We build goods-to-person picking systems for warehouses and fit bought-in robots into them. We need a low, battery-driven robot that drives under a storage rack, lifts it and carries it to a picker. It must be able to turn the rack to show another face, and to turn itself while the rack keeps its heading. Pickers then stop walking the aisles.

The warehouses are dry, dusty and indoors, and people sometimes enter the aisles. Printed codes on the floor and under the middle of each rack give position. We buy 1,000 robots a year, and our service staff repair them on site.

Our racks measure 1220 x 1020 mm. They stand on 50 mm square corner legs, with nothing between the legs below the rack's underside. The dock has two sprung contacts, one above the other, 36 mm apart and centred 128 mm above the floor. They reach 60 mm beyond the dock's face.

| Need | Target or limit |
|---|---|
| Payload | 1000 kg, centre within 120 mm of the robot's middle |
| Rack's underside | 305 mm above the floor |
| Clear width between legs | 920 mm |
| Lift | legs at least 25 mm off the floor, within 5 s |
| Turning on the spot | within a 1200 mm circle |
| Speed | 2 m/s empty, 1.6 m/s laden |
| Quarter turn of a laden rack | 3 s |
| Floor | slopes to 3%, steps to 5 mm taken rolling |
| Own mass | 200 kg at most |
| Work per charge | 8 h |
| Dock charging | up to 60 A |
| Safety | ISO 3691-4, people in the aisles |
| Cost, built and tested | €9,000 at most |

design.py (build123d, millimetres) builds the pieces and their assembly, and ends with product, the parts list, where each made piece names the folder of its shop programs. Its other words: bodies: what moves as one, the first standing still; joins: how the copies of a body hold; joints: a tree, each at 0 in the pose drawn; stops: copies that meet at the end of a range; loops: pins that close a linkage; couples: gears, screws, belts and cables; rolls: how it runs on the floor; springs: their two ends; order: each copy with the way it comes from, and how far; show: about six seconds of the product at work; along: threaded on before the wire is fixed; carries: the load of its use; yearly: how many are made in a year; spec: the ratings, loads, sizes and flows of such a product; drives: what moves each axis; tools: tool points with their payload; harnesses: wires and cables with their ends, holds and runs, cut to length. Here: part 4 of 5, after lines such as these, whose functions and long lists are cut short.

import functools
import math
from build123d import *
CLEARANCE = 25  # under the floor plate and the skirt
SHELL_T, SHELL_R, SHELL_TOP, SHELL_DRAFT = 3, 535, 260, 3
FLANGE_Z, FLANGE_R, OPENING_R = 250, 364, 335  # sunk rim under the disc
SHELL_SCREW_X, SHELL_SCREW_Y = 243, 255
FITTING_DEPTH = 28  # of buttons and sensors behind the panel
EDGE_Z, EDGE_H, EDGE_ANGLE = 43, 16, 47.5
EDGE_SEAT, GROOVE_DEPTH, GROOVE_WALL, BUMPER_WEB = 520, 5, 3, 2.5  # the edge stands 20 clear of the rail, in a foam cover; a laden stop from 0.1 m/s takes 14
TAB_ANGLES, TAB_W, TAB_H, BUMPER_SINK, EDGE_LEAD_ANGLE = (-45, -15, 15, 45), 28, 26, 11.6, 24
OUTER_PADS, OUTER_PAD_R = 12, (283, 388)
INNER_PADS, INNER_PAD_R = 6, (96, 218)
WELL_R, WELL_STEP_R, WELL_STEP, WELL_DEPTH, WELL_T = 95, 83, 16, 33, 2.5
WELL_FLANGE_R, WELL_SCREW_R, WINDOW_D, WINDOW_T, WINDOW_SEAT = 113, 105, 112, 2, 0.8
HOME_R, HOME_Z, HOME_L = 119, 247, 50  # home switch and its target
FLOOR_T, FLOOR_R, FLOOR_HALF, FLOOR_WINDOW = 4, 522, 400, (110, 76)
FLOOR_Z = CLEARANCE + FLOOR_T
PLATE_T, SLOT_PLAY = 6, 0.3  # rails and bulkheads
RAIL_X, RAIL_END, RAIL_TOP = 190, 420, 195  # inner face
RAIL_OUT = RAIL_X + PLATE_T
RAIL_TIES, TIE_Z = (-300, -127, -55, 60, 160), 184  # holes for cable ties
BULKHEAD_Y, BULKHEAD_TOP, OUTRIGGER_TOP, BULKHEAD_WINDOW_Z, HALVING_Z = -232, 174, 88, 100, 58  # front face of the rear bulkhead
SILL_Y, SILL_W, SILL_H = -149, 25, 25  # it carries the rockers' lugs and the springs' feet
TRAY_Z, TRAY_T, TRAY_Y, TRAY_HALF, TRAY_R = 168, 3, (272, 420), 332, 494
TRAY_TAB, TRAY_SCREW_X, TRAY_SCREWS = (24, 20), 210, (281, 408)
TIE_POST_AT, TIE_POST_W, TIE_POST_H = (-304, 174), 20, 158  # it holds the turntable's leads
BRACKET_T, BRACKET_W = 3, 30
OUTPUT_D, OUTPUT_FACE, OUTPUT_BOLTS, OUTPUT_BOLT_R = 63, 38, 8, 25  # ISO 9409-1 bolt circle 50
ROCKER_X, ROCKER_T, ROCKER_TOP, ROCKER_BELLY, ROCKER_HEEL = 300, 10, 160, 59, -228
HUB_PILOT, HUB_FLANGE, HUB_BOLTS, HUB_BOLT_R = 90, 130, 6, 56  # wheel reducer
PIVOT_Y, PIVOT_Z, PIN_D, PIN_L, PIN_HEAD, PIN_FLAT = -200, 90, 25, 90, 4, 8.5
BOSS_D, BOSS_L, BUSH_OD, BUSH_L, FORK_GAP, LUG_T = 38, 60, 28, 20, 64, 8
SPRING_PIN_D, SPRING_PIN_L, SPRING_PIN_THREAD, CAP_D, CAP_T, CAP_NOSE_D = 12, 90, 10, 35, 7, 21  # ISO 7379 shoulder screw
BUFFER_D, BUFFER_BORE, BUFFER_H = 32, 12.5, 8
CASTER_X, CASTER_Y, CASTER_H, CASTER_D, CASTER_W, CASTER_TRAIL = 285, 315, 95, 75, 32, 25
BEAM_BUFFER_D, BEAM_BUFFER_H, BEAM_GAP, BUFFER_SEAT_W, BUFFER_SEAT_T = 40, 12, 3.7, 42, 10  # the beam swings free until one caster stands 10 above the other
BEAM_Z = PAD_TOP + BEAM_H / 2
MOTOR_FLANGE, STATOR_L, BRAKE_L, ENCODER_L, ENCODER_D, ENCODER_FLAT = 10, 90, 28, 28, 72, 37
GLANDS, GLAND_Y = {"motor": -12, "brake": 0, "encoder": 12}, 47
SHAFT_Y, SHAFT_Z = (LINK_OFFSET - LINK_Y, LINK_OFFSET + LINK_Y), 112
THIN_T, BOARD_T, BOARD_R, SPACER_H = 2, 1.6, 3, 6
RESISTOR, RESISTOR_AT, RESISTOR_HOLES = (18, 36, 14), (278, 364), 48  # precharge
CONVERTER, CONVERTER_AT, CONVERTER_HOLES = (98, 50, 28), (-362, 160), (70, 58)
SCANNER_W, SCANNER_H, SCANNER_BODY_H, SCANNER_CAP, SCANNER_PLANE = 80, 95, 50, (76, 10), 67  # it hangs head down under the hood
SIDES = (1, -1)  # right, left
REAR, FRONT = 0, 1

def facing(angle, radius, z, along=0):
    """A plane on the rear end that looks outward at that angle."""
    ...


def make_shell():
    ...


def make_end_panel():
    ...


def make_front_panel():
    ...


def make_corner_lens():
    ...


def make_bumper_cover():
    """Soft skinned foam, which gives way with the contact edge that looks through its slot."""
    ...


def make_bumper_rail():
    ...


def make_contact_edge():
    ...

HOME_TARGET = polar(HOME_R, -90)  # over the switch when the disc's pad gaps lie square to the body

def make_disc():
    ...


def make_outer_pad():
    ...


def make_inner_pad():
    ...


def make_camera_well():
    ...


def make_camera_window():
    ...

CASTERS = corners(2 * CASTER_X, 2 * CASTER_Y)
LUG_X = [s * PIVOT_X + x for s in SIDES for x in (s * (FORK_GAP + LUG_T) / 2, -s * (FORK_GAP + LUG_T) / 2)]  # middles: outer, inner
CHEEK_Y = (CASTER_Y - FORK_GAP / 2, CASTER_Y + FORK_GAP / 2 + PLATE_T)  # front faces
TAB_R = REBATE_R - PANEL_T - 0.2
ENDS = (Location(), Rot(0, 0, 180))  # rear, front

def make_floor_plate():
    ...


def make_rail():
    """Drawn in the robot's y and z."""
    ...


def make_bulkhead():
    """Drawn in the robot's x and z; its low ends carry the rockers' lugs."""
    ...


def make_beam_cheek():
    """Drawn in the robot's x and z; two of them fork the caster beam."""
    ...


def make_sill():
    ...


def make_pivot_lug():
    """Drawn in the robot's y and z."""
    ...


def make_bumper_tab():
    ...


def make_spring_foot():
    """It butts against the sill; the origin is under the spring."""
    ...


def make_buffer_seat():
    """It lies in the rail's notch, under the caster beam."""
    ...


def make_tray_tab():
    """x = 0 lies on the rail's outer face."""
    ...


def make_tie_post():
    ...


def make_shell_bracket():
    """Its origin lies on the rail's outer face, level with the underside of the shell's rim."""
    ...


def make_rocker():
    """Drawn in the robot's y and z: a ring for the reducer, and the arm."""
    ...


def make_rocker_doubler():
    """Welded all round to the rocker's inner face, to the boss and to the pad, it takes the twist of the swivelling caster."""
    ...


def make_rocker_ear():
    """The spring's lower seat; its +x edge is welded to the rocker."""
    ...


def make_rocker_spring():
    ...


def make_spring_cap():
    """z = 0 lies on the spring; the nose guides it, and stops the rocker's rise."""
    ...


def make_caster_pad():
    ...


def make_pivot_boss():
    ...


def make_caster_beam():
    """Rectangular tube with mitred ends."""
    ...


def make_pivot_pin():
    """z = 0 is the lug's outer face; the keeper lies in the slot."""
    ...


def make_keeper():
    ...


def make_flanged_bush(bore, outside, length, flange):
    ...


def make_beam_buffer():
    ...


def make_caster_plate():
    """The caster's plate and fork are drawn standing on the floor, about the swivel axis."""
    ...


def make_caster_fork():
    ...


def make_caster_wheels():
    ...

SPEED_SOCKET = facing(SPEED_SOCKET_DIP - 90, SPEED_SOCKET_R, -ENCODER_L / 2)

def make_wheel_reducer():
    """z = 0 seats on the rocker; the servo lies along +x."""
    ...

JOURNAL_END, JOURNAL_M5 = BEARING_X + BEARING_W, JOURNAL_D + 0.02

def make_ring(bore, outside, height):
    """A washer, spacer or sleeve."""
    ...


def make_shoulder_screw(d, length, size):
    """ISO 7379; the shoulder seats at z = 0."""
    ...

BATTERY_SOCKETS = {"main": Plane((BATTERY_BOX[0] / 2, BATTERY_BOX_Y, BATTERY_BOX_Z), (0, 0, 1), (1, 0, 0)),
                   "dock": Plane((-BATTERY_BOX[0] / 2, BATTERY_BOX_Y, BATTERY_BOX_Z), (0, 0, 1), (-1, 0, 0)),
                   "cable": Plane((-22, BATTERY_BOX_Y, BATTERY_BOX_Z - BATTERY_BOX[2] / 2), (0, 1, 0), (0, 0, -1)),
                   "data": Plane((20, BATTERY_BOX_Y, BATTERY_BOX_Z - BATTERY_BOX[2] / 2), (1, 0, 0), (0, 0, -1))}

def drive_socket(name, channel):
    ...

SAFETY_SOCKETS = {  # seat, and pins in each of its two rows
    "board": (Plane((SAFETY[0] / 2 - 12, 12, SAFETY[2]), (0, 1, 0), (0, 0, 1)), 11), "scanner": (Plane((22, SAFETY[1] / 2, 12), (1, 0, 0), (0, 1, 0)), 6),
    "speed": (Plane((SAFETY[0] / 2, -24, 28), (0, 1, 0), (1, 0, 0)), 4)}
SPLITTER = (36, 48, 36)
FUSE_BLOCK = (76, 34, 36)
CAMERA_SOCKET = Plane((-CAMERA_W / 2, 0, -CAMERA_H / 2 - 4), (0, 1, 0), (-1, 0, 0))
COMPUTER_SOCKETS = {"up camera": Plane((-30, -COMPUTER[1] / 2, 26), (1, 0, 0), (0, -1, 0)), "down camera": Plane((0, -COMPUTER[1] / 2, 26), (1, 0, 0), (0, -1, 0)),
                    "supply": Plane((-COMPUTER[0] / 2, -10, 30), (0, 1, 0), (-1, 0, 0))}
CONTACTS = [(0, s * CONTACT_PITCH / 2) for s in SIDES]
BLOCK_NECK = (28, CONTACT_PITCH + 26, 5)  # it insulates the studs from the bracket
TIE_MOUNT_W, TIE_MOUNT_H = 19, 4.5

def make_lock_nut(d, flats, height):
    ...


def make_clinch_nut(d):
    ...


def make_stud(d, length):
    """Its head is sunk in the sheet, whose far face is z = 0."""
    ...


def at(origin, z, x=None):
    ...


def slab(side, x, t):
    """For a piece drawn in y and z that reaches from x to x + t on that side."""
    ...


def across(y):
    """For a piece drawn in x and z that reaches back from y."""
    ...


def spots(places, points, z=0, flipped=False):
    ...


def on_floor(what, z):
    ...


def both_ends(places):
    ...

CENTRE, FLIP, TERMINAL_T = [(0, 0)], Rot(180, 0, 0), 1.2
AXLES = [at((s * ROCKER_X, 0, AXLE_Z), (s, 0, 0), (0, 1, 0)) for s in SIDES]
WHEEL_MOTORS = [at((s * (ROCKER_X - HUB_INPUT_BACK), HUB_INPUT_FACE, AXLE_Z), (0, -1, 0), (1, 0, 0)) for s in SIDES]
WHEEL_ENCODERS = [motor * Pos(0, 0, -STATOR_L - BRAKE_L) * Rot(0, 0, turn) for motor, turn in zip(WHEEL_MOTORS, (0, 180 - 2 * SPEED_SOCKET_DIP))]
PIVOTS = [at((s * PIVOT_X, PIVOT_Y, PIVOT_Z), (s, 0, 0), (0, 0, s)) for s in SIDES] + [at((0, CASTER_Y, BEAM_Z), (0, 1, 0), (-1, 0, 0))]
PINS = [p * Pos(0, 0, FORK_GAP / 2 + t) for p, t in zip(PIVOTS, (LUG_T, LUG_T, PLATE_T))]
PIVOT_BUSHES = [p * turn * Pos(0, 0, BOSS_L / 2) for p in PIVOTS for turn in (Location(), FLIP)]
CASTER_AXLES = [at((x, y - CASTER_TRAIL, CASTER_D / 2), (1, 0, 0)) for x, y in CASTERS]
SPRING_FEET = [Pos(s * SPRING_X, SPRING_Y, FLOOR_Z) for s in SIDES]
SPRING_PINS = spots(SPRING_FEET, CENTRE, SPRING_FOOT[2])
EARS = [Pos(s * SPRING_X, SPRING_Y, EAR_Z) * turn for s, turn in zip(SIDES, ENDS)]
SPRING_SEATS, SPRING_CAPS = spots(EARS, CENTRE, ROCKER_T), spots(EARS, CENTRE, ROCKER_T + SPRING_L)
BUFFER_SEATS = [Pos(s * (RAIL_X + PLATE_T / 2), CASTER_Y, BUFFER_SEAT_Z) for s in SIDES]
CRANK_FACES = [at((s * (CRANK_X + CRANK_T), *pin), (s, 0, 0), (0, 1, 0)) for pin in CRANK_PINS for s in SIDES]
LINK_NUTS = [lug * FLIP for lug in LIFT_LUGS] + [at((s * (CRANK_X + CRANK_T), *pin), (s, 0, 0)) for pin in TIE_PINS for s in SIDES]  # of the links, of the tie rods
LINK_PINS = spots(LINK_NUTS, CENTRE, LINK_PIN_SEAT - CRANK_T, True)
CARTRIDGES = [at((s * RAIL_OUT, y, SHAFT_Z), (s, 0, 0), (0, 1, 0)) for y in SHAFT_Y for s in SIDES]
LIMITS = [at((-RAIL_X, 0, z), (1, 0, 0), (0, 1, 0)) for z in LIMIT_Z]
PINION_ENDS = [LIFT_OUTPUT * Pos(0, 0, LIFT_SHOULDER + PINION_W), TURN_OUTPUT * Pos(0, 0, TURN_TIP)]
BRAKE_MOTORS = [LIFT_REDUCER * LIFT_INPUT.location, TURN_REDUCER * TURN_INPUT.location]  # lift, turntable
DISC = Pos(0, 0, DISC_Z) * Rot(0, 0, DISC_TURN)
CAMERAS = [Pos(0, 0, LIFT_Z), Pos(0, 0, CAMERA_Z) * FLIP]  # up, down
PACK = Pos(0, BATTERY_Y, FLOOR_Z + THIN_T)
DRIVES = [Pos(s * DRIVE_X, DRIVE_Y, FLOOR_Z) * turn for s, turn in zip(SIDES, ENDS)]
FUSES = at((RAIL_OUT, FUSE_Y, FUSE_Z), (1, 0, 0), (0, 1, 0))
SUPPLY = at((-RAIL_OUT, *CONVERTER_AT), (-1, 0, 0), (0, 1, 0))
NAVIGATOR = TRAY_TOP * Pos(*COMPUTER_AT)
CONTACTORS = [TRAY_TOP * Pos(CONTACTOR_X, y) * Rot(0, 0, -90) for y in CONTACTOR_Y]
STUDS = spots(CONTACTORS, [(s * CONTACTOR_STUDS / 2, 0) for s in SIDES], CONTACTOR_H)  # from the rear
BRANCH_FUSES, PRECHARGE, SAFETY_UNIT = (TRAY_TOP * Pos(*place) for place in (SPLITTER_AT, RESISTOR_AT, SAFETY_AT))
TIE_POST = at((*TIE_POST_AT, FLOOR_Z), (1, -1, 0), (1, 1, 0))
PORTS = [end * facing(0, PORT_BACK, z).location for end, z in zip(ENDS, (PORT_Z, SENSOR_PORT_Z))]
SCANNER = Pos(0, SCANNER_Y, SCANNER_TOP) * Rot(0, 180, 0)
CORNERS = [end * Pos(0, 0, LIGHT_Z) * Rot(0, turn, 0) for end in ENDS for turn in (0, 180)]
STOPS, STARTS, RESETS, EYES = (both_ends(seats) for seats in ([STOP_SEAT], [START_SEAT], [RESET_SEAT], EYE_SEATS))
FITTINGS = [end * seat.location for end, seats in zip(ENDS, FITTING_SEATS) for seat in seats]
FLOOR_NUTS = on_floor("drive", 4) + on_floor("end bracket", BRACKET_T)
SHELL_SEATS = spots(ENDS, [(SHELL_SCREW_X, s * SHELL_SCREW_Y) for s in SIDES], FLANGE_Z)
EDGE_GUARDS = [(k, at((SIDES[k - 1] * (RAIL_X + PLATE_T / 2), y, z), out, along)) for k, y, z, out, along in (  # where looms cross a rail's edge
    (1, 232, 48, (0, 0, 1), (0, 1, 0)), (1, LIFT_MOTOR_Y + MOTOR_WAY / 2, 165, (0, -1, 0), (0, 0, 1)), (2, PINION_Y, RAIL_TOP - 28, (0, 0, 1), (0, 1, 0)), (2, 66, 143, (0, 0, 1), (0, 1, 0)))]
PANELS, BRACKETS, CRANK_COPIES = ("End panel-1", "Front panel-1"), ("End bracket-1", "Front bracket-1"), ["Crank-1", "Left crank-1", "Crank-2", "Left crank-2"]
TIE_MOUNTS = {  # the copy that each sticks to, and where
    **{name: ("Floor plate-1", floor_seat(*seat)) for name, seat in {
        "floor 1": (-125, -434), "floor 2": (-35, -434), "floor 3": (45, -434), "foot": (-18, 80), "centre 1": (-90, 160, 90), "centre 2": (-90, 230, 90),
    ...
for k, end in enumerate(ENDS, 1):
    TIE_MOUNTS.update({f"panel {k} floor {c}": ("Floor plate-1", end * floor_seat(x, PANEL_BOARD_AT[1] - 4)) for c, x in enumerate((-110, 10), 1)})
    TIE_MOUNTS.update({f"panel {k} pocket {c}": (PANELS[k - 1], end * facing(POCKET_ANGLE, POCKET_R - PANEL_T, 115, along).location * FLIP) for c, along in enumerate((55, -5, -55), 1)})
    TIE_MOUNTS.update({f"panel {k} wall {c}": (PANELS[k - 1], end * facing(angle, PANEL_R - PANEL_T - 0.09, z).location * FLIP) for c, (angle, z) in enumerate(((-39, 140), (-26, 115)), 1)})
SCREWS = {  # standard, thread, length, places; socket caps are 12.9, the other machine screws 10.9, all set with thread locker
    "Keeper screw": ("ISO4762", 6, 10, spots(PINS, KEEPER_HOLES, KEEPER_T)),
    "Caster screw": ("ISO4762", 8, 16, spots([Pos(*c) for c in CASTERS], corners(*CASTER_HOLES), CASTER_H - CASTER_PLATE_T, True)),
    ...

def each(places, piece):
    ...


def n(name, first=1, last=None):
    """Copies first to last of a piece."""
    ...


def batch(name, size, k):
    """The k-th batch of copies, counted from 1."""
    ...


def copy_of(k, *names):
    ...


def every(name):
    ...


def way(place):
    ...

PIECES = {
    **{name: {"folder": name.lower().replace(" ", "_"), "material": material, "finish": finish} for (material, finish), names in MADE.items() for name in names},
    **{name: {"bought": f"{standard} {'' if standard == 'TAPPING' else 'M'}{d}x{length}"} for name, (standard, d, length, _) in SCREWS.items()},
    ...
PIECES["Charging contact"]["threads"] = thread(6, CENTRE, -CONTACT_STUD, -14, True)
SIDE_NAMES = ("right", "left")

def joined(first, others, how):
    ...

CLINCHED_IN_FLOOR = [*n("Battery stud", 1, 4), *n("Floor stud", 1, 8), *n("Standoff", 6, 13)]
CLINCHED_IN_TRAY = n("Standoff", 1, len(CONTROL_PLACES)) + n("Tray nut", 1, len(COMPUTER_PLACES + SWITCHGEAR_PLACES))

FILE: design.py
JOINS = [  # welds are MAG fillets; pads, lenses, bumper covers and the window are bonded with elastic adhesive, tie mounts by their own tape
    *joined("Floor plate-1", ["Sill-1", "Bulkhead-1", *n("Rail", 1, 2), *n("Beam cheek", 1, 2), *n("Pivot lug", 1, 4), *n("Bumper tab", 1, 8), *n("Spring foot", 1, 2), "Tie post-1"], "weld"),
    *joined("Bulkhead-1", [*n("Pivot lug", 1, 4), "Mount pad-1"], "weld"), *joined("Sill-1", n("Pivot lug", 1, 4) + n("Spring foot", 1, 2), "weld"),
    *(j for k in (1, 2) for j in joined(f"Rail-{k}", ["Bulkhead-1", "Sill-1", *n("Beam cheek", 1, 2), *batch("Shell bracket", 2, k), *batch("Tray tab", 2, k), *copy_of(k, "Guide pad", "Buffer seat")], "weld")),
    *(j for k in (1, 2) for j in joined(f"Rocker-{k}", [f"Pivot boss-{k}", f"Rocker ear-{k}", f"Caster pad-{2 * k}"], "weld")),
    *(j for k in (1, 2) for j in joined(f"Rocker doubler-{k}", [f"Rocker-{k}", f"Pivot boss-{k}", f"Caster pad-{2 * k}"], "weld")),
    *joined("Caster beam-1", ["Pivot boss-3", "Caster pad-1", "Caster pad-3"], "weld"),
    *joined("Lift plate-1", ["Gear guard-1", *n("Lift lug", 1, 4), *n("Lift rib", 1, 2), *n("Post socket", 1, 2)], "weld"),
    *(j for k in (1, 2) for j in joined(f"Lift rib-{k}", [f"Lift lug-{k}", f"Lift lug-{k + 2}"], "weld")),
    *(j for k in (1, 2, 3) for j in joined(f"Pivot boss-{k}", batch("Pivot bush", 2, k), "press")),
    *([*copy_of(k, "Guide bush", "Guide block"), "press"] for k in (1, 2)), ["Gear bush-1", "Lift mount-1", "press"], ["Stop pin-1", "Lift gear-1", "press"],
    *(j for k, eye in enumerate(n("Lift link", 1, 4) + n("Tie rod", 1, 2), 1) for j in joined(eye, batch("Link bush", 2, k), "press")),
    *(j for k in (1, 2) for j in joined(f"Cross shaft-{k}", batch("Bearing inner ring", 2, k), "press")), *([f"Crank pin-{k}", crank, "press"] for k, crank in enumerate(CRANK_COPIES, 1)),
    *joined("Floor plate-1", CLINCHED_IN_FLOOR, "press"), *joined("Tray-1", CLINCHED_IN_TRAY, "press"),  # clinched
    *(j for k in (1, 2) for j in joined(BRACKETS[k - 1], batch("Port nut", 4, k), "press")), *([*copy_of(k, "Shell nut", "Shell bracket"), "press"] for k in (1, 2, 3, 4)),  # clinched
    *([f"Edge guard-{k}", f"Rail-{rail}", "clamp"] for k, (rail, _) in enumerate(EDGE_GUARDS, 1)),
    *([*copy_of(k, "Tyre", "Wheel hub"), "overmould"] for k in (1, 2)),
    *joined("Disc-1", n("Outer pad", 1, OUTER_PADS) + n("Inner pad", 1, INNER_PADS), "glue"), ["Camera window-1", "Camera well-1", "glue"],
    *(j for k in (1, 2) for j in joined(PANELS[k - 1], batch("Corner lens", 2, k), "glue")), *([*copy_of(k, "Bumper cover", "Bumper rail"), "glue"] for k in (1, 2)),
    *([*copy_of(k, "Contact edge", "Bumper rail"), "snap"] for k in (1, 2)),
    *([f"Tie mount-{k}", host, "glue"] for k, (host, _) in enumerate(TIE_MOUNTS.values(), 1)),
]

UP, DOWN, RIGHT, LEFT, AHEAD, BACK = [0, 0, 1], [0, 0, -1], [1, 0, 0], [-1, 0, 0], [0, 1, 0], [0, -1, 0]


def put(copies, source=None, travel=60):
    step = {"put": [copies] if isinstance(copies, str) else copies}
    return {**step, "from": way(source) if isinstance(source, Location) else source, "travel": travel} if source is not None else step


def fasten(name, copies=None):
    """Steps for screws, each along its own axis."""
    _, _, length, places = SCREWS[name]
    ways = {}
    for screw in copies or every(name):
        ways.setdefault(tuple(way(places[int(screw.rpartition("-")[2]) - 1])), []).append(screw)
    return [put(names, list(source), length + 2) for source, names in ways.items()]


def stick(*hosts):
    return [put(f"Tie mount-{k}", seat, 8) for k, (host, seat) in enumerate(TIE_MOUNTS.values(), 1) if host in hosts]


def group(name, *steps):
    return {"group": name, "steps": list(steps)}


def bush_steps(k):
    return [put(bush, place, 25) for bush, place in zip(batch("Pivot bush", 2, k), PIVOT_BUSHES[2 * k - 2:])]


def caster_steps(k):
    return [put(copy_of(k, "Caster plate", "Caster fork", "Caster wheel"), DOWN), *fasten("Caster screw", batch("Caster screw", 4, k))]


def servo_steps(k):
    return [put(copy_of(k, "Servo motor", "Servo rotor", "Servo brake", "Servo encoder"), BRAKE_MOTORS[k - 1] * FLIP, 240), *fasten("Servo screw", batch("Servo screw", 4, k + 2))]


def pinion_steps(k, pinion):
    return [put(pinion, PINION_ENDS[k - 1]), put(f"Pinion washer-{k}", PINION_ENDS[k - 1]), *fasten("Pinion screw", n("Pinion screw", k))]


def camera_steps(k, screw):
    return [put(f"Camera-{k}", CAMERAS[k - 1] * FLIP), put(batch("Spacer", 4, k), CAMERAS[k - 1]), put(f"Ring light board-{k}", CAMERAS[k - 1], 80), *fasten(screw)]


def fitting_steps(name, k, seat):
    return [put(copy_of(k, *(piece for piece in (name, f"{name} cap") if piece in PIECES)), seat, 40), put(f"{name} nut-{k}", seat * FLIP, 35)]


def rocker_group(k):
    out = AXLES[k - 1]
    return group(f"rocker {k}", put(f"Rocker-{k}"), put(f"Pivot boss-{k}", out), put(f"Rocker doubler-{k}", out * FLIP), put(f"Caster pad-{2 * k}", DOWN), put(f"Rocker ear-{k}", out * FLIP), *bush_steps(k), *caster_steps(2 * k),
                 put(copy_of(k, "Wheel reducer", "Wheel reducer input", "Wheel flange"), out * FLIP), *fasten("Wheel reducer screw", batch("Wheel reducer screw", HUB_BOLTS, k)),
                 put(copy_of(k, "Wheel motor", "Wheel rotor", "Wheel brake", "Wheel encoder"), AHEAD), *fasten("Servo screw", batch("Servo screw", 4, k)), *stick(f"Wheel encoder-{k}"),
                 put(f"@wheel {k}", out), *fasten("Wheel screw", batch("Wheel screw", OUTPUT_BOLTS, k)))


def crank_group(k):
    """The two cranks of one side with their tie rod and links."""
    out, inward = (RIGHT, LEFT) if k == 1 else (LEFT, RIGHT)
    return group(f"cranks {k}", put(f"@eye {k + 4}"), *(step for c in (k, k + 2) for step in (
        put(f"@crank {c}", out), put(f"Link pin-{c + 4}", inward), put(f"Link nut-{c + 4}", out, 15),
        put(f"@eye {c}", out), put(f"Pin shim-{c}", out), put(f"Pin clip-{c}", BACK, 20))))


def panel_group(k, fittings):
    inward = PORTS[k - 1] * FLIP
    lenses = [put(f"Corner lens-{c}", CORNERS[c - 1] * facing(0, 0, 0).location, 40) for c in (2 * k - 1, 2 * k)]
    units = [("Stop button", k, STOPS[k - 1]), ("Start button", k, STARTS[k - 1]), ("Reset button", k, RESETS[k - 1]), *[("Infrared eye", c, EYES[c - 1]) for c in (2 * k - 1, 2 * k)],
             *[(name, 1, seat) for name, seat in zip(fittings, FITTINGS[2 * k - 2:])]]
    return group(f"panel {k}", put(PANELS[k - 1]), *lenses, *(step for unit in units for step in fitting_steps(*unit)), *stick(PANELS[k - 1]),
                 put(batch("Light board", 2, k), inward), *fasten("Light board screw", batch("Light board screw", 4, k)))


# Service: six screws free the disc and four the shell; battery, fuses, contactors, boards, drives, wheels and rockers then lie open.
#   With the lift down, its motor and then its reducer come out through the notch in the right rail, once the loom's ties there are cut.
#   With the lift frame raised and blocked, a link comes off when its upper pin is drawn outward and its crank pin inward; the shafts stay in.
# The cross shafts go in through the rails' bores, while a fixture holds cranks and spacers in line with the gear; the lift mount is tightened once they are in their bearings.
ORDER = [
    put("Floor plate-1"), put(["Sill-1", "Bulkhead-1"], UP), put(n("Rail", 1, 2), UP, 160), put(n("Beam cheek", 1, 2), UP, 180), put(n("Pivot lug", 1, 4), UP, 100),
    put([*n("Bumper tab", 1, 8), *n("Spring foot", 1, 2), *n("Buffer seat", 1, 2), *n("Guide pad", 1, 2), *n("Tray tab", 1, 4), "Mount pad-1", "Tie post-1"], UP, 180),
    put(n("Shell bracket", 1, 4), UP), put(CLINCHED_IN_FLOOR + n("Shell nut", 1, 4), DOWN, 22),
    put(n("Buffer", 1, 2) + n("Beam buffer", 1, 2), UP, 100), *(put(f"Edge guard-{k}", seat, 9) for k, (_, seat) in enumerate(EDGE_GUARDS, 1)),
    *stick("Floor plate-1", "Beam cheek-1", "Rail-2", *n("Shell bracket", 1, 4)), put(n("Limit switch", 1, 2), RIGHT), *fasten("Limit switch screw"),
    group("down camera", put("Camera bridge-1"), *camera_steps(2, "Down camera screw")), put("@down camera", UP, 180), *fasten("Bridge screw"),
    group("gear", put("Lift gear-1"), put("Stop pin-1", RIGHT)),
    group("lift drive", put("Lift mount-1"), put("Gear bush-1", RIGHT), put(copy_of(1, "Lift reducer", "Lift reducer input", "Lift reducer shaft"), RIGHT),
          *({"put": [screw], "path": [[32, 0, 0], [0, 0, seat.position.Z - SHAFT_Z]]} for screw, seat in zip(every("Lift reducer screw"), SCREWS["Lift reducer screw"][-1])),
          *pinion_steps(1, "Lift pinion-1"), *servo_steps(1), put("@gear", LEFT)),
    put("@lift drive", UP, 200),
    *(group(f"eye {k}", put(eye), put(batch("Link bush", 2, k), RIGHT, 20)) for k, eye in enumerate(n("Lift link", 1, 4) + n("Tie rod", 1, 2), 1)),
    *(group(f"crank {k}", put(crank), put(f"Crank pin-{k}", face * FLIP, 45)) for k, (crank, face) in enumerate(zip(CRANK_COPIES, CRANK_FACES), 1)),
    crank_group(1), crank_group(2), put("@cranks 1", UP, 220), put("@cranks 2", UP, 220), put(copy_of(1, "Shaft spacer", "Long gear spacer", "Short gear spacer"), UP, 150),
    put(n("Cross shaft", 1, 2), LEFT, 2 * JOURNAL_END + 10), *fasten("Set screw"),
    *(step for k, place in enumerate(CARTRIDGES, 1) for step in (put(copy_of(k, "Bearing inner ring", "Bearing outer ring"), place, 35), put(f"Bearing cartridge-{k}", place, 35))),
    *fasten("Cartridge screw"), *fasten("Mount screw"), put("Lift guard-1", UP, 130), *fasten("Lift guard screw"),
    *(group(f"guide {k}", put(f"Guide block-{k}"), put(f"Guide bush-{k}", UP, 35)) for k in (1, 2)),
    group("lift frame", put("Lift plate-1"), put(n("Post socket", 1, 2), DOWN), put(n("Lift rib", 1, 2), DOWN), put(n("Lift lug", 1, 4), DOWN), put("Gear guard-1", UP), put(n("Guide post", 1, 2), DOWN), *fasten("Post screw"),
          put("@guide 1", DOWN, 120), put("@guide 2", DOWN, 120), put(n("Stop washer", 1, 2), DOWN), *fasten("Stop screw"),
          put(copy_of(1, "Turn reducer", "Turn reducer input", "Turn reducer shaft"), DOWN), *fasten("Turn reducer screw"), *pinion_steps(2, "Turn pinion-1"), *servo_steps(2),
          put(["Slewing inner ring-1", "Slewing gear ring-1"], UP), *fasten("Ring screw"), *camera_steps(1, "Up camera screw"),
          put("Home switch-1", UP), put("Home switch nut-1", UP), put("Home switch nut-2", DOWN), *stick("Lift plate-1", "Servo encoder-2")),
    put("@lift frame", UP, 220), *(put(f"Link pin-{k}", LINK_PINS[k - 1], 70) for k in (1, 2, 3, 4)),
    *({"put": n("Link nut", k), "path": [[13 * way(nut)[0], 0, 0], [0, -nut.position.Y, 0], [45 * way(nut)[0], 0, 0], [0, 0, 100]]} for k, nut in enumerate(LINK_NUTS[:4], 1)),  # through the lift plate's windows
    *fasten("Guide screw"),
    put("Converter-1", LEFT), *fasten("Converter screw"),
    *(group(f"wheel {k}", put(f"Wheel hub-{k}"), {"put": n("Tyre", k), "in_place": "poured"}) for k in (1, 2)),
    rocker_group(1), rocker_group(2),
    group("beam", put("Caster beam-1"), put("Pivot boss-3", AHEAD), put(["Caster pad-1", "Caster pad-3"], DOWN), *bush_steps(3), *caster_steps(1), *caster_steps(3)),
    *(step for k, name in enumerate(("@rocker 1", "@rocker 2", "@beam"), 1) for step in (
        {"put": [name], "path": [[0, 0, 110], [0, -12 if k < 3 else 25, 0], [0, 0, 150]]},  # round the shell brackets
        put(f"Pivot pin-{k}", PINS[k - 1], PIN_L), put(f"Keeper-{k}", AHEAD if k < 3 else DOWN, 12), *fasten("Keeper screw", batch("Keeper screw", 2, k)))),
    put(n("Rocker spring", 1, 2), UP, 120), put(n("Spring cap", 1, 2), UP, 120), put(n("Spring pin", 1, 2), UP, 140),  # the pin's thread takes hold before the spring presses
    put(n("Servo drive", 1, 2), UP, 200), put(n("Floor nut", 1, 4), UP, 12), put("Main fuse block-1", UP, 80), *fasten("Fuse block screw"),
    put(n("Panel board", 1, 2), UP), *fasten("Board screw", n("Board screw", 6, 13)),
    *(step for k in (1, 2) for step in (group(f"end {k}", put(BRACKETS[k - 1]), put(batch("Port nut", 4, k), PORTS[k - 1] * FLIP, 5)), put(f"@end {k}", UP))), put(n("Floor nut", 5, 8), UP, 12),
    group("charging port", put("Charging block-1"), put(n("Charging contact", 1, 2), BACK), put(n("Contact nut", 1, 2), AHEAD, 20)),
    put("@charging port", BACK), put("Obstacle sensor-1", AHEAD), *fasten("Port screw"),
    panel_group(1, ("Main switch", "Charge socket")), panel_group(2, ("Mode switch", "Sounder")), put("@panel 1", BACK, 300), put("@panel 2", AHEAD, 300), *fasten("Panel screw"), put(n("Contact nut", 3, 4), AHEAD, 20),
    *(step for k, out in enumerate((BACK, AHEAD), 1) for step in (group(f"bumper {k}", put(f"Bumper rail-{k}"), put(f"Bumper cover-{k}", out)), put(f"@bumper {k}", out))),
    *fasten("Bumper screw"), put("Contact edge-1", BACK), put("Contact edge-2", AHEAD),
    group("electronics", put("Tray-1"), put(CLINCHED_IN_TRAY, DOWN, 12), *stick("Tray-1"), put("Laser scanner-1", AHEAD), *fasten("Scanner screw"),
          put("Control board-1", UP), *fasten("Board screw", n("Board screw", 1, 5)), put("Computer-1", UP), *fasten("Computer screw"), put(n("Aerial", 1, 2), AHEAD, 15),
          put([*n("Contactor", 1, 2), *copy_of(1, "Branch fuse block", "Precharge resistor", "Safety controller")], UP), *fasten("Contactor screw"), put("Bus bar-1", UP), put(n("Stud nut", 2, 4), UP)),
    put("@electronics", UP, 120), *fasten("Tray screw"), put("Stud nut-1", UP),
    put("Battery tray-1", UP, 220), put("Battery-1", UP, 220), put(n("Battery nut", 1, 4), UP, 15),
    put("Shell-1", UP, 260), put(n("Shell washer", 1, 4), UP, 5), *fasten("Shell screw"),
    group("disc", put("Disc-1"), *fasten("Home target screw"), put("Camera well-1", DOWN), *fasten("Well screw"), put("Camera window-1", UP),
          put(n("Outer pad", 1, OUTER_PADS) + n("Inner pad", 1, INNER_PADS), UP)),
    put("@disc", UP), *fasten("Disc screw"),
]


# ---------------------------------------------------------------- Wiring
PANEL_INPUTS, PANEL_OUTPUTS, EDGE_PAIR = ["START", "MODE", "EYE_R", "EYE_L"], ["LED_K", "LAMP_K", "SOUND_K"], ["EDGE_A", "EDGE_B"]
SENSOR = ["+24V", "GND"]
PANEL_PLUGS = {  # nets from pin 1 on
    "J1": [*SENSOR, "A_IN", "A_OUT", "B_IN", "B_OUT", *EDGE_PAIR, *PANEL_INPUTS, *PANEL_OUTPUTS, "RESET_24"],  # trunk
    "J2": ["A_IN", "A_OUT", "B_IN", "B_OUT", "+24V", "START_24", "LAMP_K", "+24V", "RESET_24", *SENSOR, "EYE_R_24", "+24V", "LED_K"],  # the buttons' side
    "J3": [*SENSOR, "EYE_L_24", "+24V", "LED_K", "+24V", "MODE_24", "+24V", "SOUND_K", None],  # the other side
    "J4": EDGE_PAIR,
}
DRIVE_BUS, DRIVE_STOP = [*SENSOR, "CAN1_H", "CAN1_L"], ["STO_A", "STO_B", "BRAKE_24", "GND"]
CONTROL_PLUGS = {
    "J1": ["SUPPLY_24", "GND", "CAN2_H", "CAN2_L"],  # converter and battery
    "J2": [*SENSOR, "TEST_A", "LINK_A", "TEST_B", "LINK_B", *(f"REAR_{net}" for net in EDGE_PAIR + PANEL_INPUTS), *PANEL_OUTPUTS, "RESET_24"],
    "J3": [*SENSOR, "LINK_A", "STOP_A", "LINK_B", "STOP_B", *(f"FRONT_{net}" for net in EDGE_PAIR + PANEL_INPUTS), *PANEL_OUTPUTS, "RESET_24"],
    "J4": DRIVE_BUS + DRIVE_STOP, "J5": DRIVE_BUS + DRIVE_STOP,  # left, right
    "J6": [*SENSOR, "CAN2_H", "CAN2_L"],  # computer
    "J7": ["COIL_A", "GND", "+24V", "MIRROR_LINK", "COIL_B", "GND", "MIRROR_LINK", "MIRRORS"],
    "J8": ["+24V", "UP_K", "+24V", "DOWN_K", *SENSOR, "HOME_24", None],
    "J9": [*SENSOR, "LOW_24", *SENSOR, "HIGH_24"],
    "J11": [*SENSOR, "OBSTACLE_24"],
    "J13": ["SAFE_24", "BRAKE_24", "STO_A", "STO_B", "TEST_A", "TEST_B", "RESET_24", "STOP_A", "STOP_B", "CLEAR_24", "SLOW_24",  # safety controller
            "GND", "COIL_A", "COIL_B", "MIRRORS", *(f"{end}_{net}" for end in ("REAR", "FRONT") for net in EDGE_PAIR), "LOW_24", "HIGH_24", "GND"],
}
SCANNER_PLUG = ["SCANNER_24", "SCANNER_0V", "OSSD_A", "OSSD_B", "WARNING", *(f"FIELD_SELECT_{k}{channel}" for k in (1, 2, 3) for channel in "AB")]
SPEED_PLUG = ["SPEED_24", "SPEED_A", "SPEED_0V", "SPEED_B"]
CORE_COLOURS = ("brown", "blue", "black", "white", "grey", "pink", "green", "yellow", "red", "violet", "orange")
TRAY_ON, FLOOR_OPEN = "@electronics", "@down camera"  # a loom that passes under the lift frame is tied down there while the floor lies open
PHASES = {"U": "red", "V": "white", "W": "black"}


def numbers(vector):
    return [round(v, 4) for v in vector]


def socket(copy, by, seat, **more):
    plane = Plane(seat)
    return {"on": copy, "by": by, "at": numbers(plane.origin), "out": numbers(plane.z_dir), "row": numbers(plane.x_dir), **more}


def plug(ref, board="Control board-1", **more):
    return {"board": board, "ref": ref, **more}


def battery_plug(name, by, **more):
    return socket("Battery-1", by, PACK * BATTERY_SOCKETS[name].location, after="Battery-1", **({"keyed": "by the housing's colour key"} if by == "SB50" else {}), **more)


def drive_plug(k, name, front):
    by = {"supply": "XT60", "motor": "MR60", "brake": "Micro-Fit 2x1", "encoder": "Micro-Fit 2x2", "bus": "Micro-Fit 2x4"}[name]
    return socket(f"Servo drive-{k}", by, DRIVES[k - 1] * drive_socket(name, SIDES[k - 1] * (1 if front else -1)).location, keyed="by labels and the lead's length")


def safety_plug(name, **more):
    seat, pins = SAFETY_SOCKETS[name]
    return socket("Safety controller-1", f"Micro-Fit 2x{pins}", SAFETY_UNIT * seat.location, **more)


def stud_ring(copy, stud, out, z=0):
    return socket(copy, "ring M5", at(STUDS[stud].position + Vector(0, 0, z), out, UP))


def splitter_terminal(x, y, z, out, row):
    return socket("Branch fuse block-1", "ferrule", BRANCH_FUSES * at((x, y, z), out, row), pitch=9)


def converter_terminal(side):
    return socket("Converter-1", "ferrule", SUPPLY * at((side * CONVERTER[0] / 2, 0, 16), (side, 0, 0), (0, 1, 0)), pitch=7.5)


def fuse_terminal(side):
    return socket("Main fuse block-1", "ferrule", FUSES * at((side * FUSE_BLOCK[0] / 2, 0, 20), (side, 0, 0), (0, 1, 0)), pitch=14)


def gland(motor, place, lead):
    return socket(motor, "lead", place * Pos(GLANDS[lead], GLAND_Y, -STATOR_L) * FLIP)


def tail(copy, seat, by="solder"):
    return socket(copy, by, seat * Pos(0, 0, -FITTING_DEPTH) * FLIP, pitch=4 if by == "solder" else 2)


def mounted(name, d):
    """A tie round a bundle of that diameter on a mount."""
    plane = Plane(TIE_MOUNTS[name][1]).offset(TIE_MOUNT_H + d / 2)
    return {"tie": f"Tie mount-{list(TIE_MOUNTS).index(name) + 1}", "at": numbers(plane.origin), "along": numbers(plane.x_dir)}


def ties(d, *names, **more):
    return {name: {**mounted(name, d), **more} for name in names}


def rail_ties(k, sizes):
    return {f"rail {c}": {"tie": f"Rail-{k}", "at": [SIDES[k - 1] * (RAIL_OUT + d / 2), y, TIE_Z + 6], "along": AHEAD} for c, (y, d) in enumerate(zip(RAIL_TIES, sizes), 1) if d}


def breakout(point, along):
    return {"at": point, "along": along}


def colour(net):
    return {"SAFE_24": "red", "BRAKE_24": "orange", "+24V": "red", "GND": "black"}.get(net, "blue" if net.endswith("_K") else "yellow" if net[-3:] in ("_IN", "OUT") else "white")


def cable(kind, start, end, nets, first=1, amps=0.1):
    return {"kind": kind, "from": start, "to": end, "cores": [[net, str(first + k), str(k + 1), CORE_COLOURS[k], amps] for k, net in enumerate(nets)]}


def fan_out(source, nets, **units):
    """Wires from a plug's pins in turn to the units, each with that many pins."""
    pins = [f"{unit}.{k}" for unit, count in units.items() for k in range(1, count + 1)]
    return [[net, f"{source}.{k}", pin, f"AWG24 {colour(net)}", 0.3] for k, (net, pin) in enumerate(zip(nets, pins), 1)]


def straight(start, end, nets, first=1):
    """Wires of the safety circuit, from each pin to its like."""
    amps = {"SAFE_24": 2.8, "BRAKE_24": 1.8, "GND": 0.9}
    return [[net, f"{start}.{k}", f"{end}.{k}", f"AWG22 {colour(net)}", amps.get(net, 0.2)] for k, net in enumerate(nets, first)]


def trunk(ref):
    return [[a if a == b else f"{a}>{b}", f"trunk.{k}", f"panel.{k}", f"AWG24 {colour(b)}", 0.3] for k, (a, b) in enumerate(zip(CONTROL_PLUGS[ref], PANEL_PLUGS["J1"]), 1)]


def pair(plus, start, end, size, amps):
    return [[plus, f"{start}.1", f"{end}.1", f"{size} silicone red", amps], ["GND", f"{start}.2", f"{end}.2", f"{size} silicone black", amps]]


def phases(axis):
    return [[f"{axis}_{phase}", f"motor.{k}", f"motor plug.{k}", f"AWG14 silicone {shade}", 19] for k, (phase, shade) in enumerate(PHASES.items(), 1)]


def servo_cable(axis, lead):
    kind, nets, amps = {"encoder": ("4x0.14 screened robot cable", ("5V", "0V", "DATA_P", "DATA_N"), 0.1), "brake": ("2x0.25 robot cable", ("BRAKE_P", "BRAKE_N"), 0.5)}[lead]
    return cable(kind, lead, f"{lead} plug", [f"{axis}_{net}" for net in nets], amps=amps)


def servo_ends(motor, place, drive, front):
    return {name: end for lead in GLANDS for name, end in ((lead, gland(motor, place, lead)), (f"{lead} plug", drive_plug(drive, lead, front)))}


def servo_leads(name, axis, after, ends, at_motor, loop, at_drive, fan):
    """A moving servo's three leads: they are tied on the motor and before the drive, and flex in a braid between."""
    return {"name": name, "after": after, "ends": ends, "holds": {"at motor": at_motor, "at drive": at_drive},
            "runs": [*([lead, length, "at motor"] for lead, length in zip(GLANDS, (47, 44, 44))), {"via": ["at motor", *loop, "at drive"], "cover": "braid"}, *(["at drive", length, f"{lead} plug"] for lead, length in zip(GLANDS, fan))],
            "wires": phases(axis), "cables": [servo_cable(axis, lead) for lead in ("encoder", "brake")]}


def wheel_leads(k):
    side, s = SIDE_NAMES[k - 1], SIDES[k - 1]
    return servo_leads(f"{side.title()} wheel leads", side.upper(), TRAY_ON, servo_ends(f"Wheel motor-{k}", WHEEL_MOTORS[k - 1], k, True),
                       mounted(f"wheel motor {k}", 11), [109, [s * 244, 238, 156], [s * 254, 262, 180]], mounted(f"finger {k}", 11), (67, 80, 72))


def panel_harnesses(k):
    """The points are those of the rear end."""
    name, board, extras = ("Rear", "Front")[k - 1], f"Panel board-{k}", k == 2
    turn = SIDES[k - 1]
    via = lambda x, y, z: [turn * x, turn * y, z]
    holds = lambda *places: {place: mounted(f"panel {k} {place}", d) for place, d in places}
    return [
        {"name": f"{name} buttons", "after": f"@panel {k}",
         "ends": {"board": plug("J2", board), "stop": tail(f"Stop button-{k}", STOPS[k - 1]), "start": tail(f"Start button-{k}", STARTS[k - 1]), "reset": tail(f"Reset button-{k}", RESETS[k - 1]),
                  "eye": tail(f"Infrared eye-{2 * k - 1}", EYES[2 * k - 2], "lead"), "light": plug("J1", f"Light board-{2 * k - 1}")},
         "holds": {**holds(("pocket 1", 3), ("pocket 2", 4.5), ("pocket 3", 5.5)), "fork": breakout(via(205, -452, 105), via(-3, -1, -1))},
         "runs": [["light", 90, via(352, -320, 136), via(342, -345, 130), "pocket 1", 61, "pocket 2", 51, "pocket 3", 50, "fork", 70, "board"],
                  ["stop", 75, via(294, -362, 133), via(304, -380, 122), "pocket 2"], ["start", 90, via(260, -386, 140), via(268, -402, 126), "pocket 3"],
                  ["reset", 85, via(234, -404, 128), via(224, -430, 112), "fork"], ["eye", 52, via(154, -456, 82), "board"]],
         "wires": fan_out("board", PANEL_PLUGS["J2"], stop=4, start=3, reset=2, eye=3, light=2)},
        {"name": f"{name} far side", "after": f"@panel {k}",
         "ends": {"board": plug("J3", board), "eye": tail(f"Infrared eye-{2 * k}", EYES[2 * k - 1], "lead"), "light": plug("J1", f"Light board-{2 * k}"),
                  **({"mode": tail("Mode switch-1", FITTINGS[2]), "sounder": tail("Sounder-1", FITTINGS[3], "lead")} if extras else {})},
         "holds": holds(("wall 1", 3), ("wall 2", 3), ("floor 1", 5), ("floor 2", 5.5)),
         "runs": [["light", 120, via(-352, -320, 140), via(-342, -360, 140), "wall 1", 120, via(-274, -430, 128), "wall 2", 160, via(-185, -464, 85), via(-160, -457, 44), "floor 1", 121, "floor 2", 105, via(68, -459, 72), "board"],
                  ["eye", 88, via(-146, -457, 66), "floor 1"], *([["sounder", 108, via(-138, -452, 88), "floor 1"], ["mode", 162, via(-84, -458, 84), "floor 2"]] if extras else [])],
         "wires": fan_out("board", PANEL_PLUGS["J3"], eye=3, light=2, **({"mode": 2, "sounder": 2} if extras else {}))},
        {"name": f"{name} contact edge", "after": f"Contact edge-{k}",
         "ends": {"board": plug("J4", board, fitted_in_place=True), "edge": socket(f"Contact edge-{k}", "lead", ENDS[k - 1] * facing(EDGE_LEAD_ANGLE, EDGE_SEAT, EDGE_Z).location * FLIP, pitch=1.6)},
         "runs": [{"via": ["edge", 95, via(204, -459, 43), via(190, -458, 54), via(164, -470, 62), "board"], "cover": "sleeve"}], "wires": fan_out("board", PANEL_PLUGS["J4"], edge=2)},
    ]

# Supply rails
#   traction, 50.4 V, 40 A: battery, main fuse, contactors 1 and 2 in series, a 20 A fuse for each servo drive
#     contactor 1 closes first and charges the drives through 47 ohm, at 1.3 A; contactor 2 bridges the resistor a second later
#   auxiliary, 50.4 V, 5 A: the battery's fused output, main switch, converter
#   24 V, 6.3 A, from the converter, by two fuses on the control board; 5 V and 3.3 V stay on that board
#     2.5 A: drive logic, computer, sensors, lights (1.6 A); 4 A: safety controller with scanner and speed outputs, contactor coils, four brakes (2.8 A)
#   charge, 58.8 V: the two contacts to the battery's 60 A port, the socket to its 20 A port; each is dead while the other charges
# Drivers and inputs
#   wheel motors, brakes and encoders: front channel of the drive on their side, by the wheel leads; the two brakes give 1280 N at the floor
#   lift motor, brake and encoder: right drive, rear channel, by the right loom; the turntable's: left drive, rear channel, by the turn leads
#   stop buttons (two channels), contact edges, reset buttons, mirror contacts, the lift's limit switches: safety controller, by plain copper across the boards and the safety lead
#   scanner (two OSSDs, warning, three pairs of field inputs): safety controller, by the scanner lead; speed and direction of each wheel: likewise, by the speed leads
#     it warns the control board, then takes away both torque enables and the brakes' supply, by the drive buses, and drops both contactors, by the coil lead
#     it chooses the scanner's field by speed and lift; the lengths, from the nose, hold for 0.15 s of response, brakes a fifth worn, and a fall of 3%
#       lift down, as wide as the body, so that they pass between a rack's legs: to 0.3 m/s 0.25 m, to 1 m/s 0.7 m, to 2 m/s 1.5 m
#       lift not down, as wide as the rack, less its own legs: to 0.3 m/s 0.35 m, to 0.7 m/s 0.9 m, to 1.1 m/s 1.8 m, to 1.6 m/s 3.2 m; the eighth serves for turning on the spot
#     it stops the robot above 2 m/s, laden above 1.6, and in reverse above 0.1: there is no scanner behind, so the robot reverses only to dock
#   start and mode buttons, eyes, corner lights, sounder: panel boards, and the trunks to the control board
#   limit switches, battery data and left drive bus: control board, by the left loom; right drive bus and obstacle sensor: by their own leads
#   cameras: computer, by USB in the centre loom, which also takes the ring lights and the home switch to the control board
HARNESSES = [
    {"name": "Battery lead", "after": "Battery-1", "ends": {"battery": battery_plug("main", "SB50"), "fuse": fuse_terminal(-1)},
     "runs": [["battery", 190, [180, -434, 168], [212, -418, 154], "fuse"]], "wires": pair("PACK", "battery", "fuse", "10 mm2", 40)},
    {"name": "Dock lead", "after": "@panel 1",
     "ends": {"battery": battery_plug("dock", "SB50", amps=120, mm2=16),  # the SB50's UL rating with its contacts for 16 mm2
              **{name: socket(f"Charging contact-{k}", "ring M6", seat * at((0, 0, 0), LEFT, DOWN)) for k, (name, seat) in enumerate(zip(("plus", "minus"), spots(PORTS[:1], CONTACTS, -BLOCK_NECK[2] - 5.2)), 1)}},
     "holds": {"fork": breakout([-62, -456, 128], [3, -1, 0])},
     "runs": [["battery", 120, [-108, -438, 156], "fork", 58, "plus"], ["fork", 58, "minus"]],
     "wires": [["DOCK", "battery.1", "plus.1", "16 mm2 silicone red", 60], ["GND", "battery.2", "minus.1", "16 mm2 silicone black", 60]]},
    {"name": "Charge lead", "after": "@panel 1", "ends": {"battery": battery_plug("cable", "XT60"), "socket": {**tail("Charge socket-1", FITTINGS[1]), "pitch": 8}},
     "runs": [["battery", 190, [-45, -432, 108], [-112, -430, 108], "socket"]], "wires": pair("CHARGE", "battery", "socket", "AWG12", 20)},
    {"name": "Right loom", "after": TRAY_ON,
     "ends": {"fuse": fuse_terminal(1), "contactor": stud_ring("Contactor-1", 0, BACK), "return": splitter_terminal(-SPLITTER[0] / 2, -16, 28, LEFT, AHEAD),
              **servo_ends("Servo motor-1", BRAKE_MOTORS[0], 1, False)},
     "holds": {**rail_ties(1, (0, 16, 16, 16, 13)), **ties(13, "fuse bracket", "right bracket"), "at motor": breakout([174, -180, 168], [6, 1, 2]), "at drive": breakout([278, 127, 182], [4, 1, -1])},
     "runs": [["fuse", 77, "fuse bracket", 131, "rail 2", 73, "rail 3", 116, "rail 4", 101, "rail 5", 105, "right bracket", 67, "contactor"], ["right bracket", 110, [240, 298, 203], "return"],
              *([lead, 49, "at motor"] for lead in GLANDS), {"via": ["at motor", 71, [199, -164, 176], "rail 2"], "cover": "braid"},
              {"via": ["rail 4", 115, "at drive"], "cover": "braid"}, ["at drive", 61, "motor plug"], ["at drive", 68, "encoder plug"], ["at drive", 73, "brake plug"]],
     "wires": [["FUSED", "fuse.1", "contactor.1", "10 mm2 silicone red", 40], ["GND", "fuse.2", "return.1", "10 mm2 silicone black", 40], *phases("LIFT")],
     "cables": [servo_cable("LIFT", lead) for lead in ("encoder", "brake")]},
    {"name": "Contactor link", "after": "Bus bar-1", "ends": {"contactor": stud_ring("Contactor-2", 3, RIGHT), "block": splitter_terminal(-8, SPLITTER[1] / 2, 28, AHEAD, RIGHT)},
     "runs": [["contactor", 89, [288, 378, 210], "block"]], "wires": [["TRACTION", "contactor.1", "block.1", "10 mm2 silicone red", 40]]},
    {"name": "Precharge leads", "after": "Bus bar-1",
     "ends": {"resistor": socket("Precharge resistor-1", "lead", PRECHARGE * Pos(0, 0, RESISTOR[2]), pitch=4), "bar": stud_ring("Bus bar-1", 1, RIGHT, THIN_T),
              "block": splitter_terminal(10, SPLITTER[1] / 2, 20, AHEAD, RIGHT)},
     "runs": [["resistor", 70, "bar"], ["resistor", 60, [296, 366, 196], "block"]],
     "wires": [["PRECHARGE", "resistor.1", "bar.1", "AWG18 silicone red", 1.3], ["TRACTION", "resistor.2", "block.1", "AWG18 silicone red", 1.3]]},
    {"name": "Right drive supply", "after": TRAY_ON, "ends": {"block": splitter_terminal(SPLITTER[0] / 2, -14, 18, RIGHT, UP), "drive": drive_plug(1, "supply", True)},
     "runs": [["block", 74, "drive"]], "wires": pair("RIGHT_SUPPLY", "block", "drive", "AWG12", 20)},
    {"name": "Left drive supply", "after": TRAY_ON, "ends": {"block": splitter_terminal(-SPLITTER[0] / 2, -14, 12, LEFT, AHEAD), "drive": drive_plug(2, "supply", True)},
     "holds": ties(9.5, "supply 1", "supply 2", "supply 3", "supply 4", "supply 5"),
     "runs": [["block", 90, "supply 1", 133, "supply 2", 116, "supply 3", 116, "supply 4", 133, "supply 5", 105, "drive"]], "wires": pair("LEFT_SUPPLY", "block", "drive", "AWG12", 20)},
    wheel_leads(1), wheel_leads(2),
    {"name": "Speed leads", "after": TRAY_ON,
     "ends": {"controller": safety_plug("speed", keyed="by its label"), **{side: socket(f"Wheel encoder-{k}", "M8 4", WHEEL_ENCODERS[k - 1] * SPEED_SOCKET.location) for k, side in enumerate(SIDE_NAMES, 1)}},
     "holds": {**ties(4.4, "speed 1", "speed 2", "speed 3", after=FLOOR_OPEN), **ties(7.5, "speed riser", after=FLOOR_OPEN)},
     "runs": [["right", 135, "speed 1", 113, "speed 2", 125, [-92, 188, 50], "speed 3", 145, [-128, 268, 75], "speed riser", 130, [-146, 282, 196], "controller"], ["left", 155, [-140, 235, 72], "speed riser"]],
     "cables": [cable("4x0.14 screened robot cable", "controller", side, [f"{side.upper()}_{net}" for net in SPEED_PLUG], first) for side, first in zip(SIDE_NAMES, (1, 5))]},
    servo_leads("Turn leads", "TURN", "Servo drive-2", servo_ends("Servo motor-2", BRAKE_MOTORS[1], 2, False), mounted("turn motor", 11), [200, [-225, 212, 204]],
                {"tie": "Tie post-1", "at": numbers((TIE_POST * Pos(0, TIE_POST_H - 5, FLOOR_T + 5.5)).position), "along": [1, 1, 0]}, (59, 71, 65)),
    {"name": "Left loom", "after": TRAY_ON,
     "ends": {"supply": plug("J1"), "trunk": plug("J2", keyed="by its length"), "bus": plug("J4", keyed="by its label"), "limits": plug("J9"), "panel": plug("J1", "Panel board-1"), "drive": drive_plug(2, "bus", True),
              "battery": battery_plug("data", "Micro-Fit 2x2"), "switch": tail("Main switch-1", FITTINGS[0]), "input": converter_terminal(-1), "output": converter_terminal(1),
              **{name: socket(f"Limit switch-{k}", "lead", LIMITS[k - 1] * at((38, 0, 3.5), RIGHT)) for k, name in enumerate(("low", "high"), 1)}},
     "holds": {"fan": breakout([-206, 298, 224], [-2, -4, -2]), **ties(13, "bracket", "left rail"), **ties(7.2, "left bus"), **rail_ties(2, [10] * 4),
               **ties(9, "rear bracket", "floor 1", "floor 2", "floor 3"), "limit fork": breakout([-184, 64, 138], UP), "corner": breakout([-190, -438, 110], [1, 0, -4])},
     "runs": [["supply", 65, [-172, 321, 226], "fan"], ["bus", 79, [-173, 333, 226], "fan"], ["trunk", 92, "fan"], ["limits", 108, "fan"],
              {"via": ["fan", 53, "bracket", 105, "left rail", 110, "rail 4", 116, "rail 3", 73, "rail 2", 131, "rear bracket", 47, "rail 1", 225, [-205, -345, 203], [-203, -405, 202], [-194, -436, 165], "corner",
                       115, [-176, -435, 62], "floor 1", 91, "floor 2", 81, "floor 3", 110, [94, -440, 80], "panel"], "cover": "ties"},
              ["floor 2", 150, "battery"], ["floor 2", 155, [-82, -450, 75], "switch"], ["corner", 70, "input"], ["rear bracket", 65, "output"],
              {"via": ["bracket", 63, "left bus", 194, [-212, 244, 108], [-240, 247, 92], [-290, 240, 92], "drive"], "cover": "braid"},
              ["left rail", 121, [-202, 104, 168], [-194, 74, 158], "limit fork", 31, "high"], ["limit fork", 100, [-185, 63, 90], "low"]],
     "wires": [["AUXILIARY", "battery.1", "switch.1", "AWG20 orange", 2.6], ["+48V", "switch.2", "input.1", "AWG20 orange", 2.6], ["GND", "battery.2", "input.2", "AWG20 black", 2.6],
               *pair("SUPPLY_24", "output", "supply", "AWG18", 4.4), *straight("bus", "drive", DRIVE_STOP, 5), *trunk("J2")],
     "cables": [{"kind": "2x0.14 screened cable", "from": "supply", "to": "battery", "cores": [["CAN2_H", "3", "3", "white", 0.1], ["CAN2_L", "4", "4", "blue", 0.1]]},
                cable("4x0.14 screened cable", "bus", "drive", DRIVE_BUS, amps=0.2), cable("3x0.14 cable", "limits", "low", CONTROL_PLUGS["J9"][:3]), cable("3x0.14 cable", "limits", "high", CONTROL_PLUGS["J9"][3:], 4)]},
    {"name": "Centre loom", "after": TRAY_ON,
     "ends": {"board": plug("J8", keyed="by its label"), "home": socket("Home switch-1", "lead", Pos(*HOME_TARGET, HOME_Z - HOME_L) * FLIP),
              **{name: end for k, look in enumerate(("up", "down"), 1) for name, end in (
                  (look, plug("J1", f"Ring light board-{k}")), (f"{look} camera", socket(f"Camera-{k}", "USB-C", CAMERAS[k - 1] * CAMERA_SOCKET.location)),
                  (f"{look} port", socket("Computer-1", "USB-A", NAVIGATOR * COMPUTER_SOCKETS[f"{look} camera"].location, keyed="either port serves")))}},
     "holds": {**ties(8.5, "foot", "centre 1", "centre 2", "riser", after=FLOOR_OPEN), **ties(7.5, "head", "tray"), **ties(4, "home tie"), "fork": breakout([-64, 40, 96], [-1, 3, -2])},
     "runs": [["up camera", 135, [-72, 40, 196], "head"], ["up", 85, [-46, 40, 198], "head"], ["home", 90, [-6, -100, 182], "home tie", 155, [-27, 0, 204], [-42, 62, 203], "head"],
              {"via": ["head", 310, [84, 80, 119], "foot"], "cover": "braid"}, {"via": ["foot", 125, "centre 1", 71, "centre 2", 142, [-90, 266, 75], "riser", 110, [-93, 288, 218], "board"], "cover": "braid"},
              ["down camera", 60, "fork"], ["down", 80, [-48, -16, 112], [-54, 10, 106], "fork", 145, "centre 1"],
              ["riser", 155, [-66, 278, 198], [-20, 294, 192], "tray", 95, [64, 284, 194], "up port"], ["tray", 130, [96, 278, 195], "down port"]],
     "wires": fan_out("board", [net.replace("_K", "_K>LED_K") for net in CONTROL_PLUGS["J8"][:4]], up=2, down=2),
     "cables": [cable("3x0.14 robot cable", "board", "home", CONTROL_PLUGS["J8"][4:7], 5), *({"kind": "USB robot cable", "d": 3.5, "from": f"{look} port", "to": f"{look} camera", "amps": 0.3} for look in ("up", "down"))]},
    {"name": "Right drive bus", "after": TRAY_ON, "ends": {"bus": plug("J5", keyed="by its label"), "drive": drive_plug(1, "bus", True)}, "holds": ties(7.2, "bus 1", "bus 2", "bus 3", after=FLOOR_OPEN),
     "runs": [{"via": ["bus", 154, [-16, 312, 228], [-26, 270, 200], "bus 1", 140, [-24, 270, 66], "bus 2", 111, "bus 3", 238, [193, 243, 58], [240, 250, 86], [290, 244, 94], "drive"], "cover": "braid"}],
     "wires": straight("bus", "drive", DRIVE_STOP, 5), "cables": [cable("4x0.14 screened cable", "bus", "drive", DRIVE_BUS, amps=0.2)]},
    {"name": "Safety lead", "after": "Safety controller-1", "ends": {"board": plug("J13"), "controller": safety_plug("board")},
     "runs": [["board", 95, [-192, 366, 232], "controller"]], "wires": straight("board", "controller", CONTROL_PLUGS["J13"])},
    {"name": "Coil lead", "after": "Bus bar-1", "holds": ties(5, "coils 1", "coils 2"),
     "ends": {"board": plug("J7"), **{name: socket(f"Contactor-{k}", "lead", CONTACTORS[k - 1] * at((0, -20, 24), BACK, RIGHT), pitch=2) for k, name in enumerate("ab", 1)}},
     "runs": [["board", 95, [15, 318, 205], "coils 1", 102, "coils 2", 65, "a"], ["coils 2", 105, [190, 345, 192], "b"]], "wires": fan_out("board", CONTROL_PLUGS["J7"], a=4, b=4)},
    {"name": "Front trunk", "after": TRAY_ON, "ends": {"trunk": plug("J3", keyed="by its length"), "panel": plug("J1", "Panel board-2")},
     "runs": [{"via": ["trunk", 225, [-124, 422, 222], [-118, 441, 190], "panel"], "cover": "braid"}], "wires": trunk("J3")},
    {"name": "Computer lead", "after": "Computer-1", "ends": {"board": plug("J6", keyed="by its label"), "computer": socket("Computer-1", "Micro-Fit 2x2", NAVIGATOR * COMPUTER_SOCKETS["supply"].location)},
     "runs": [{"via": ["board", 90, [10, 358, 216], "computer"], "cover": "twisted"}], "wires": fan_out("board", CONTROL_PLUGS["J6"], computer=4)},
    {"name": "Scanner lead", "after": "Safety controller-1", "holds": ties(5.8, "scanner"),
     "ends": {"controller": safety_plug("scanner"), "head": socket("Laser scanner-1", "lead", SCANNER * at((SCANNER_W / 2, -20, SCANNER_BODY_H / 2), RIGHT))},
     "runs": [["controller", 85, "scanner", 150, [-120, 457, 192], "head"]], "cables": [cable("12x0.14 cable", "controller", "head", SCANNER_PLUG, amps=0.25)]},
    {"name": "Obstacle lead", "after": TRAY_ON, "ends": {"board": plug("J11"), "sensor": socket("Obstacle sensor-1", "lead", PORTS[1] * FLIP)},
     "runs": [["board", 220, [-82, 422, 208], [-72, 440, 160], [-56, 446, 112], [-20, 452, 99], "sensor"]], "cables": [cable("3x0.14 cable", "board", "sensor", CONTROL_PLUGS["J11"])]},
    *panel_harnesses(1), *panel_harnesses(2),
]

if __name__ == "__main__":
    assembly = Compound(children=[
        Location() * make_shell(),  # Shell-1
        ENDS[REAR] * make_end_panel(),  # End panel-1
        ENDS[FRONT] * make_front_panel(),  # Front panel-1
        *each(CORNERS, make_corner_lens()),  # Corner lens
        *each(ENDS, make_bumper_rail()),  # Bumper rail
        *each(ENDS, make_bumper_cover()),  # Bumper cover
        *each(ENDS, make_contact_edge()),  # Contact edge
        DISC * make_disc(),  # Disc-1
        *each([DISC * Rot(0, 0, (k + 0.5) * 360 / OUTER_PADS - 90) for k in range(OUTER_PADS)], make_outer_pad()),  # Outer pad
        *each([DISC * Rot(0, 0, (k + 0.5) * 360 / INNER_PADS - 90) for k in range(INNER_PADS)], make_inner_pad()),  # Inner pad
        DISC * make_camera_well(),  # Camera well-1
        DISC * Pos(0, 0, -WELL_DEPTH - WINDOW_SEAT) * make_camera_window(),  # Camera window-1
        Pos(0, 0, CLEARANCE) * make_floor_plate(),  # Floor plate-1
        *each([slab(s, RAIL_X, PLATE_T) for s in SIDES], make_rail()),  # Rail
        across(BULKHEAD_Y) * make_bulkhead(),  # Bulkhead-1
        *each([across(y) for y in CHEEK_Y], make_beam_cheek()),  # Beam cheek
        Pos(0, SILL_Y, FLOOR_Z + SILL_H / 2) * make_sill(),  # Sill-1
        *each([slab(1, x - LUG_T / 2, LUG_T) for x in LUG_X], make_pivot_lug()),  # Pivot lug
        *each(both_ends([facing(a, TAB_R - PLATE_T, FLOOR_Z) for a in TAB_ANGLES]), make_bumper_tab()),  # Bumper tab
        *each([turn * Pos(RAIL_OUT, s * SHELL_SCREW_Y, FLANGE_Z - SHELL_T) for turn in ENDS for s in SIDES], make_shell_bracket()),  # Shell bracket
        *each(spots(SHELL_SEATS, CENTRE, -SHELL_T - BRACKET_T, True), make_clinch_nut(5)),  # Shell nut
        *each(SHELL_SEATS, make_ring(5.3, 15, 1)),  # Shell washer
        *each(on_floor("battery", -FLOOR_T), make_stud(6, 20)),  # Battery stud
        *each(on_floor("battery", THIN_T + 4), make_lock_nut(6, 10, 5.2)),  # Battery nut
        *each(on_floor("drive", -FLOOR_T) + on_floor("end bracket", -FLOOR_T), make_stud(5, 16)),  # Floor stud
        *each(FLOOR_NUTS, make_lock_nut(5, 8, 4.7)),  # Floor nut
        *each([Pos(s * RAIL_OUT, y, TRAY_Z - PLATE_T) * turn for s, turn in zip(SIDES, ENDS) for y in TRAY_SCREWS], make_tray_tab()),  # Tray tab
        TIE_POST * make_tie_post(),  # Tie post-1
        *each(SPRING_FEET, make_spring_foot()),  # Spring foot
        *each(SPRING_PINS, make_ring(BUFFER_BORE, BUFFER_D, BUFFER_H)),  # Buffer
        *each(SPRING_PINS, make_shoulder_screw(SPRING_PIN_D, SPRING_PIN_L, SPRING_PIN_THREAD)),  # Spring pin
        *each(SPRING_SEATS, make_rocker_spring()),  # Rocker spring
        *each(SPRING_CAPS, make_spring_cap()),  # Spring cap
        *each(EARS, make_rocker_ear()),  # Rocker ear
        *each(BUFFER_SEATS, make_buffer_seat()),  # Buffer seat
        *each(spots(BUFFER_SEATS, CENTRE, BUFFER_SEAT_T), make_beam_buffer()),  # Beam buffer
        *each([slab(s, ROCKER_X, ROCKER_T) for s in SIDES], make_rocker()),  # Rocker
        *each([slab(s, ROCKER_X - ROCKER_T, ROCKER_T) for s in SIDES], make_rocker_doubler()),  # Rocker doubler
        Pos(0, CASTER_Y, BEAM_Z) * make_caster_beam(),  # Caster beam-1
        *each(PIVOTS, make_pivot_boss()),  # Pivot boss
        *each(PIVOT_BUSHES, make_flanged_bush(PIN_D, BUSH_OD, BUSH_L, 35)),  # Pivot bush
        *each(PINS, make_pivot_pin()),  # Pivot pin
        *each(PINS, make_keeper()),  # Keeper
        *each([Pos(*c, CASTER_H) for c in CASTERS], make_caster_pad()),  # Caster pad
        *each([Pos(*c) for c in CASTERS], make_caster_plate()),  # Caster plate
        *each([Pos(*c) for c in CASTERS], make_caster_fork()),  # Caster fork
        *each(CASTER_AXLES, make_caster_wheels()),  # Caster wheel
        *each(AXLES, make_wheel_reducer()),  # Wheel reducer
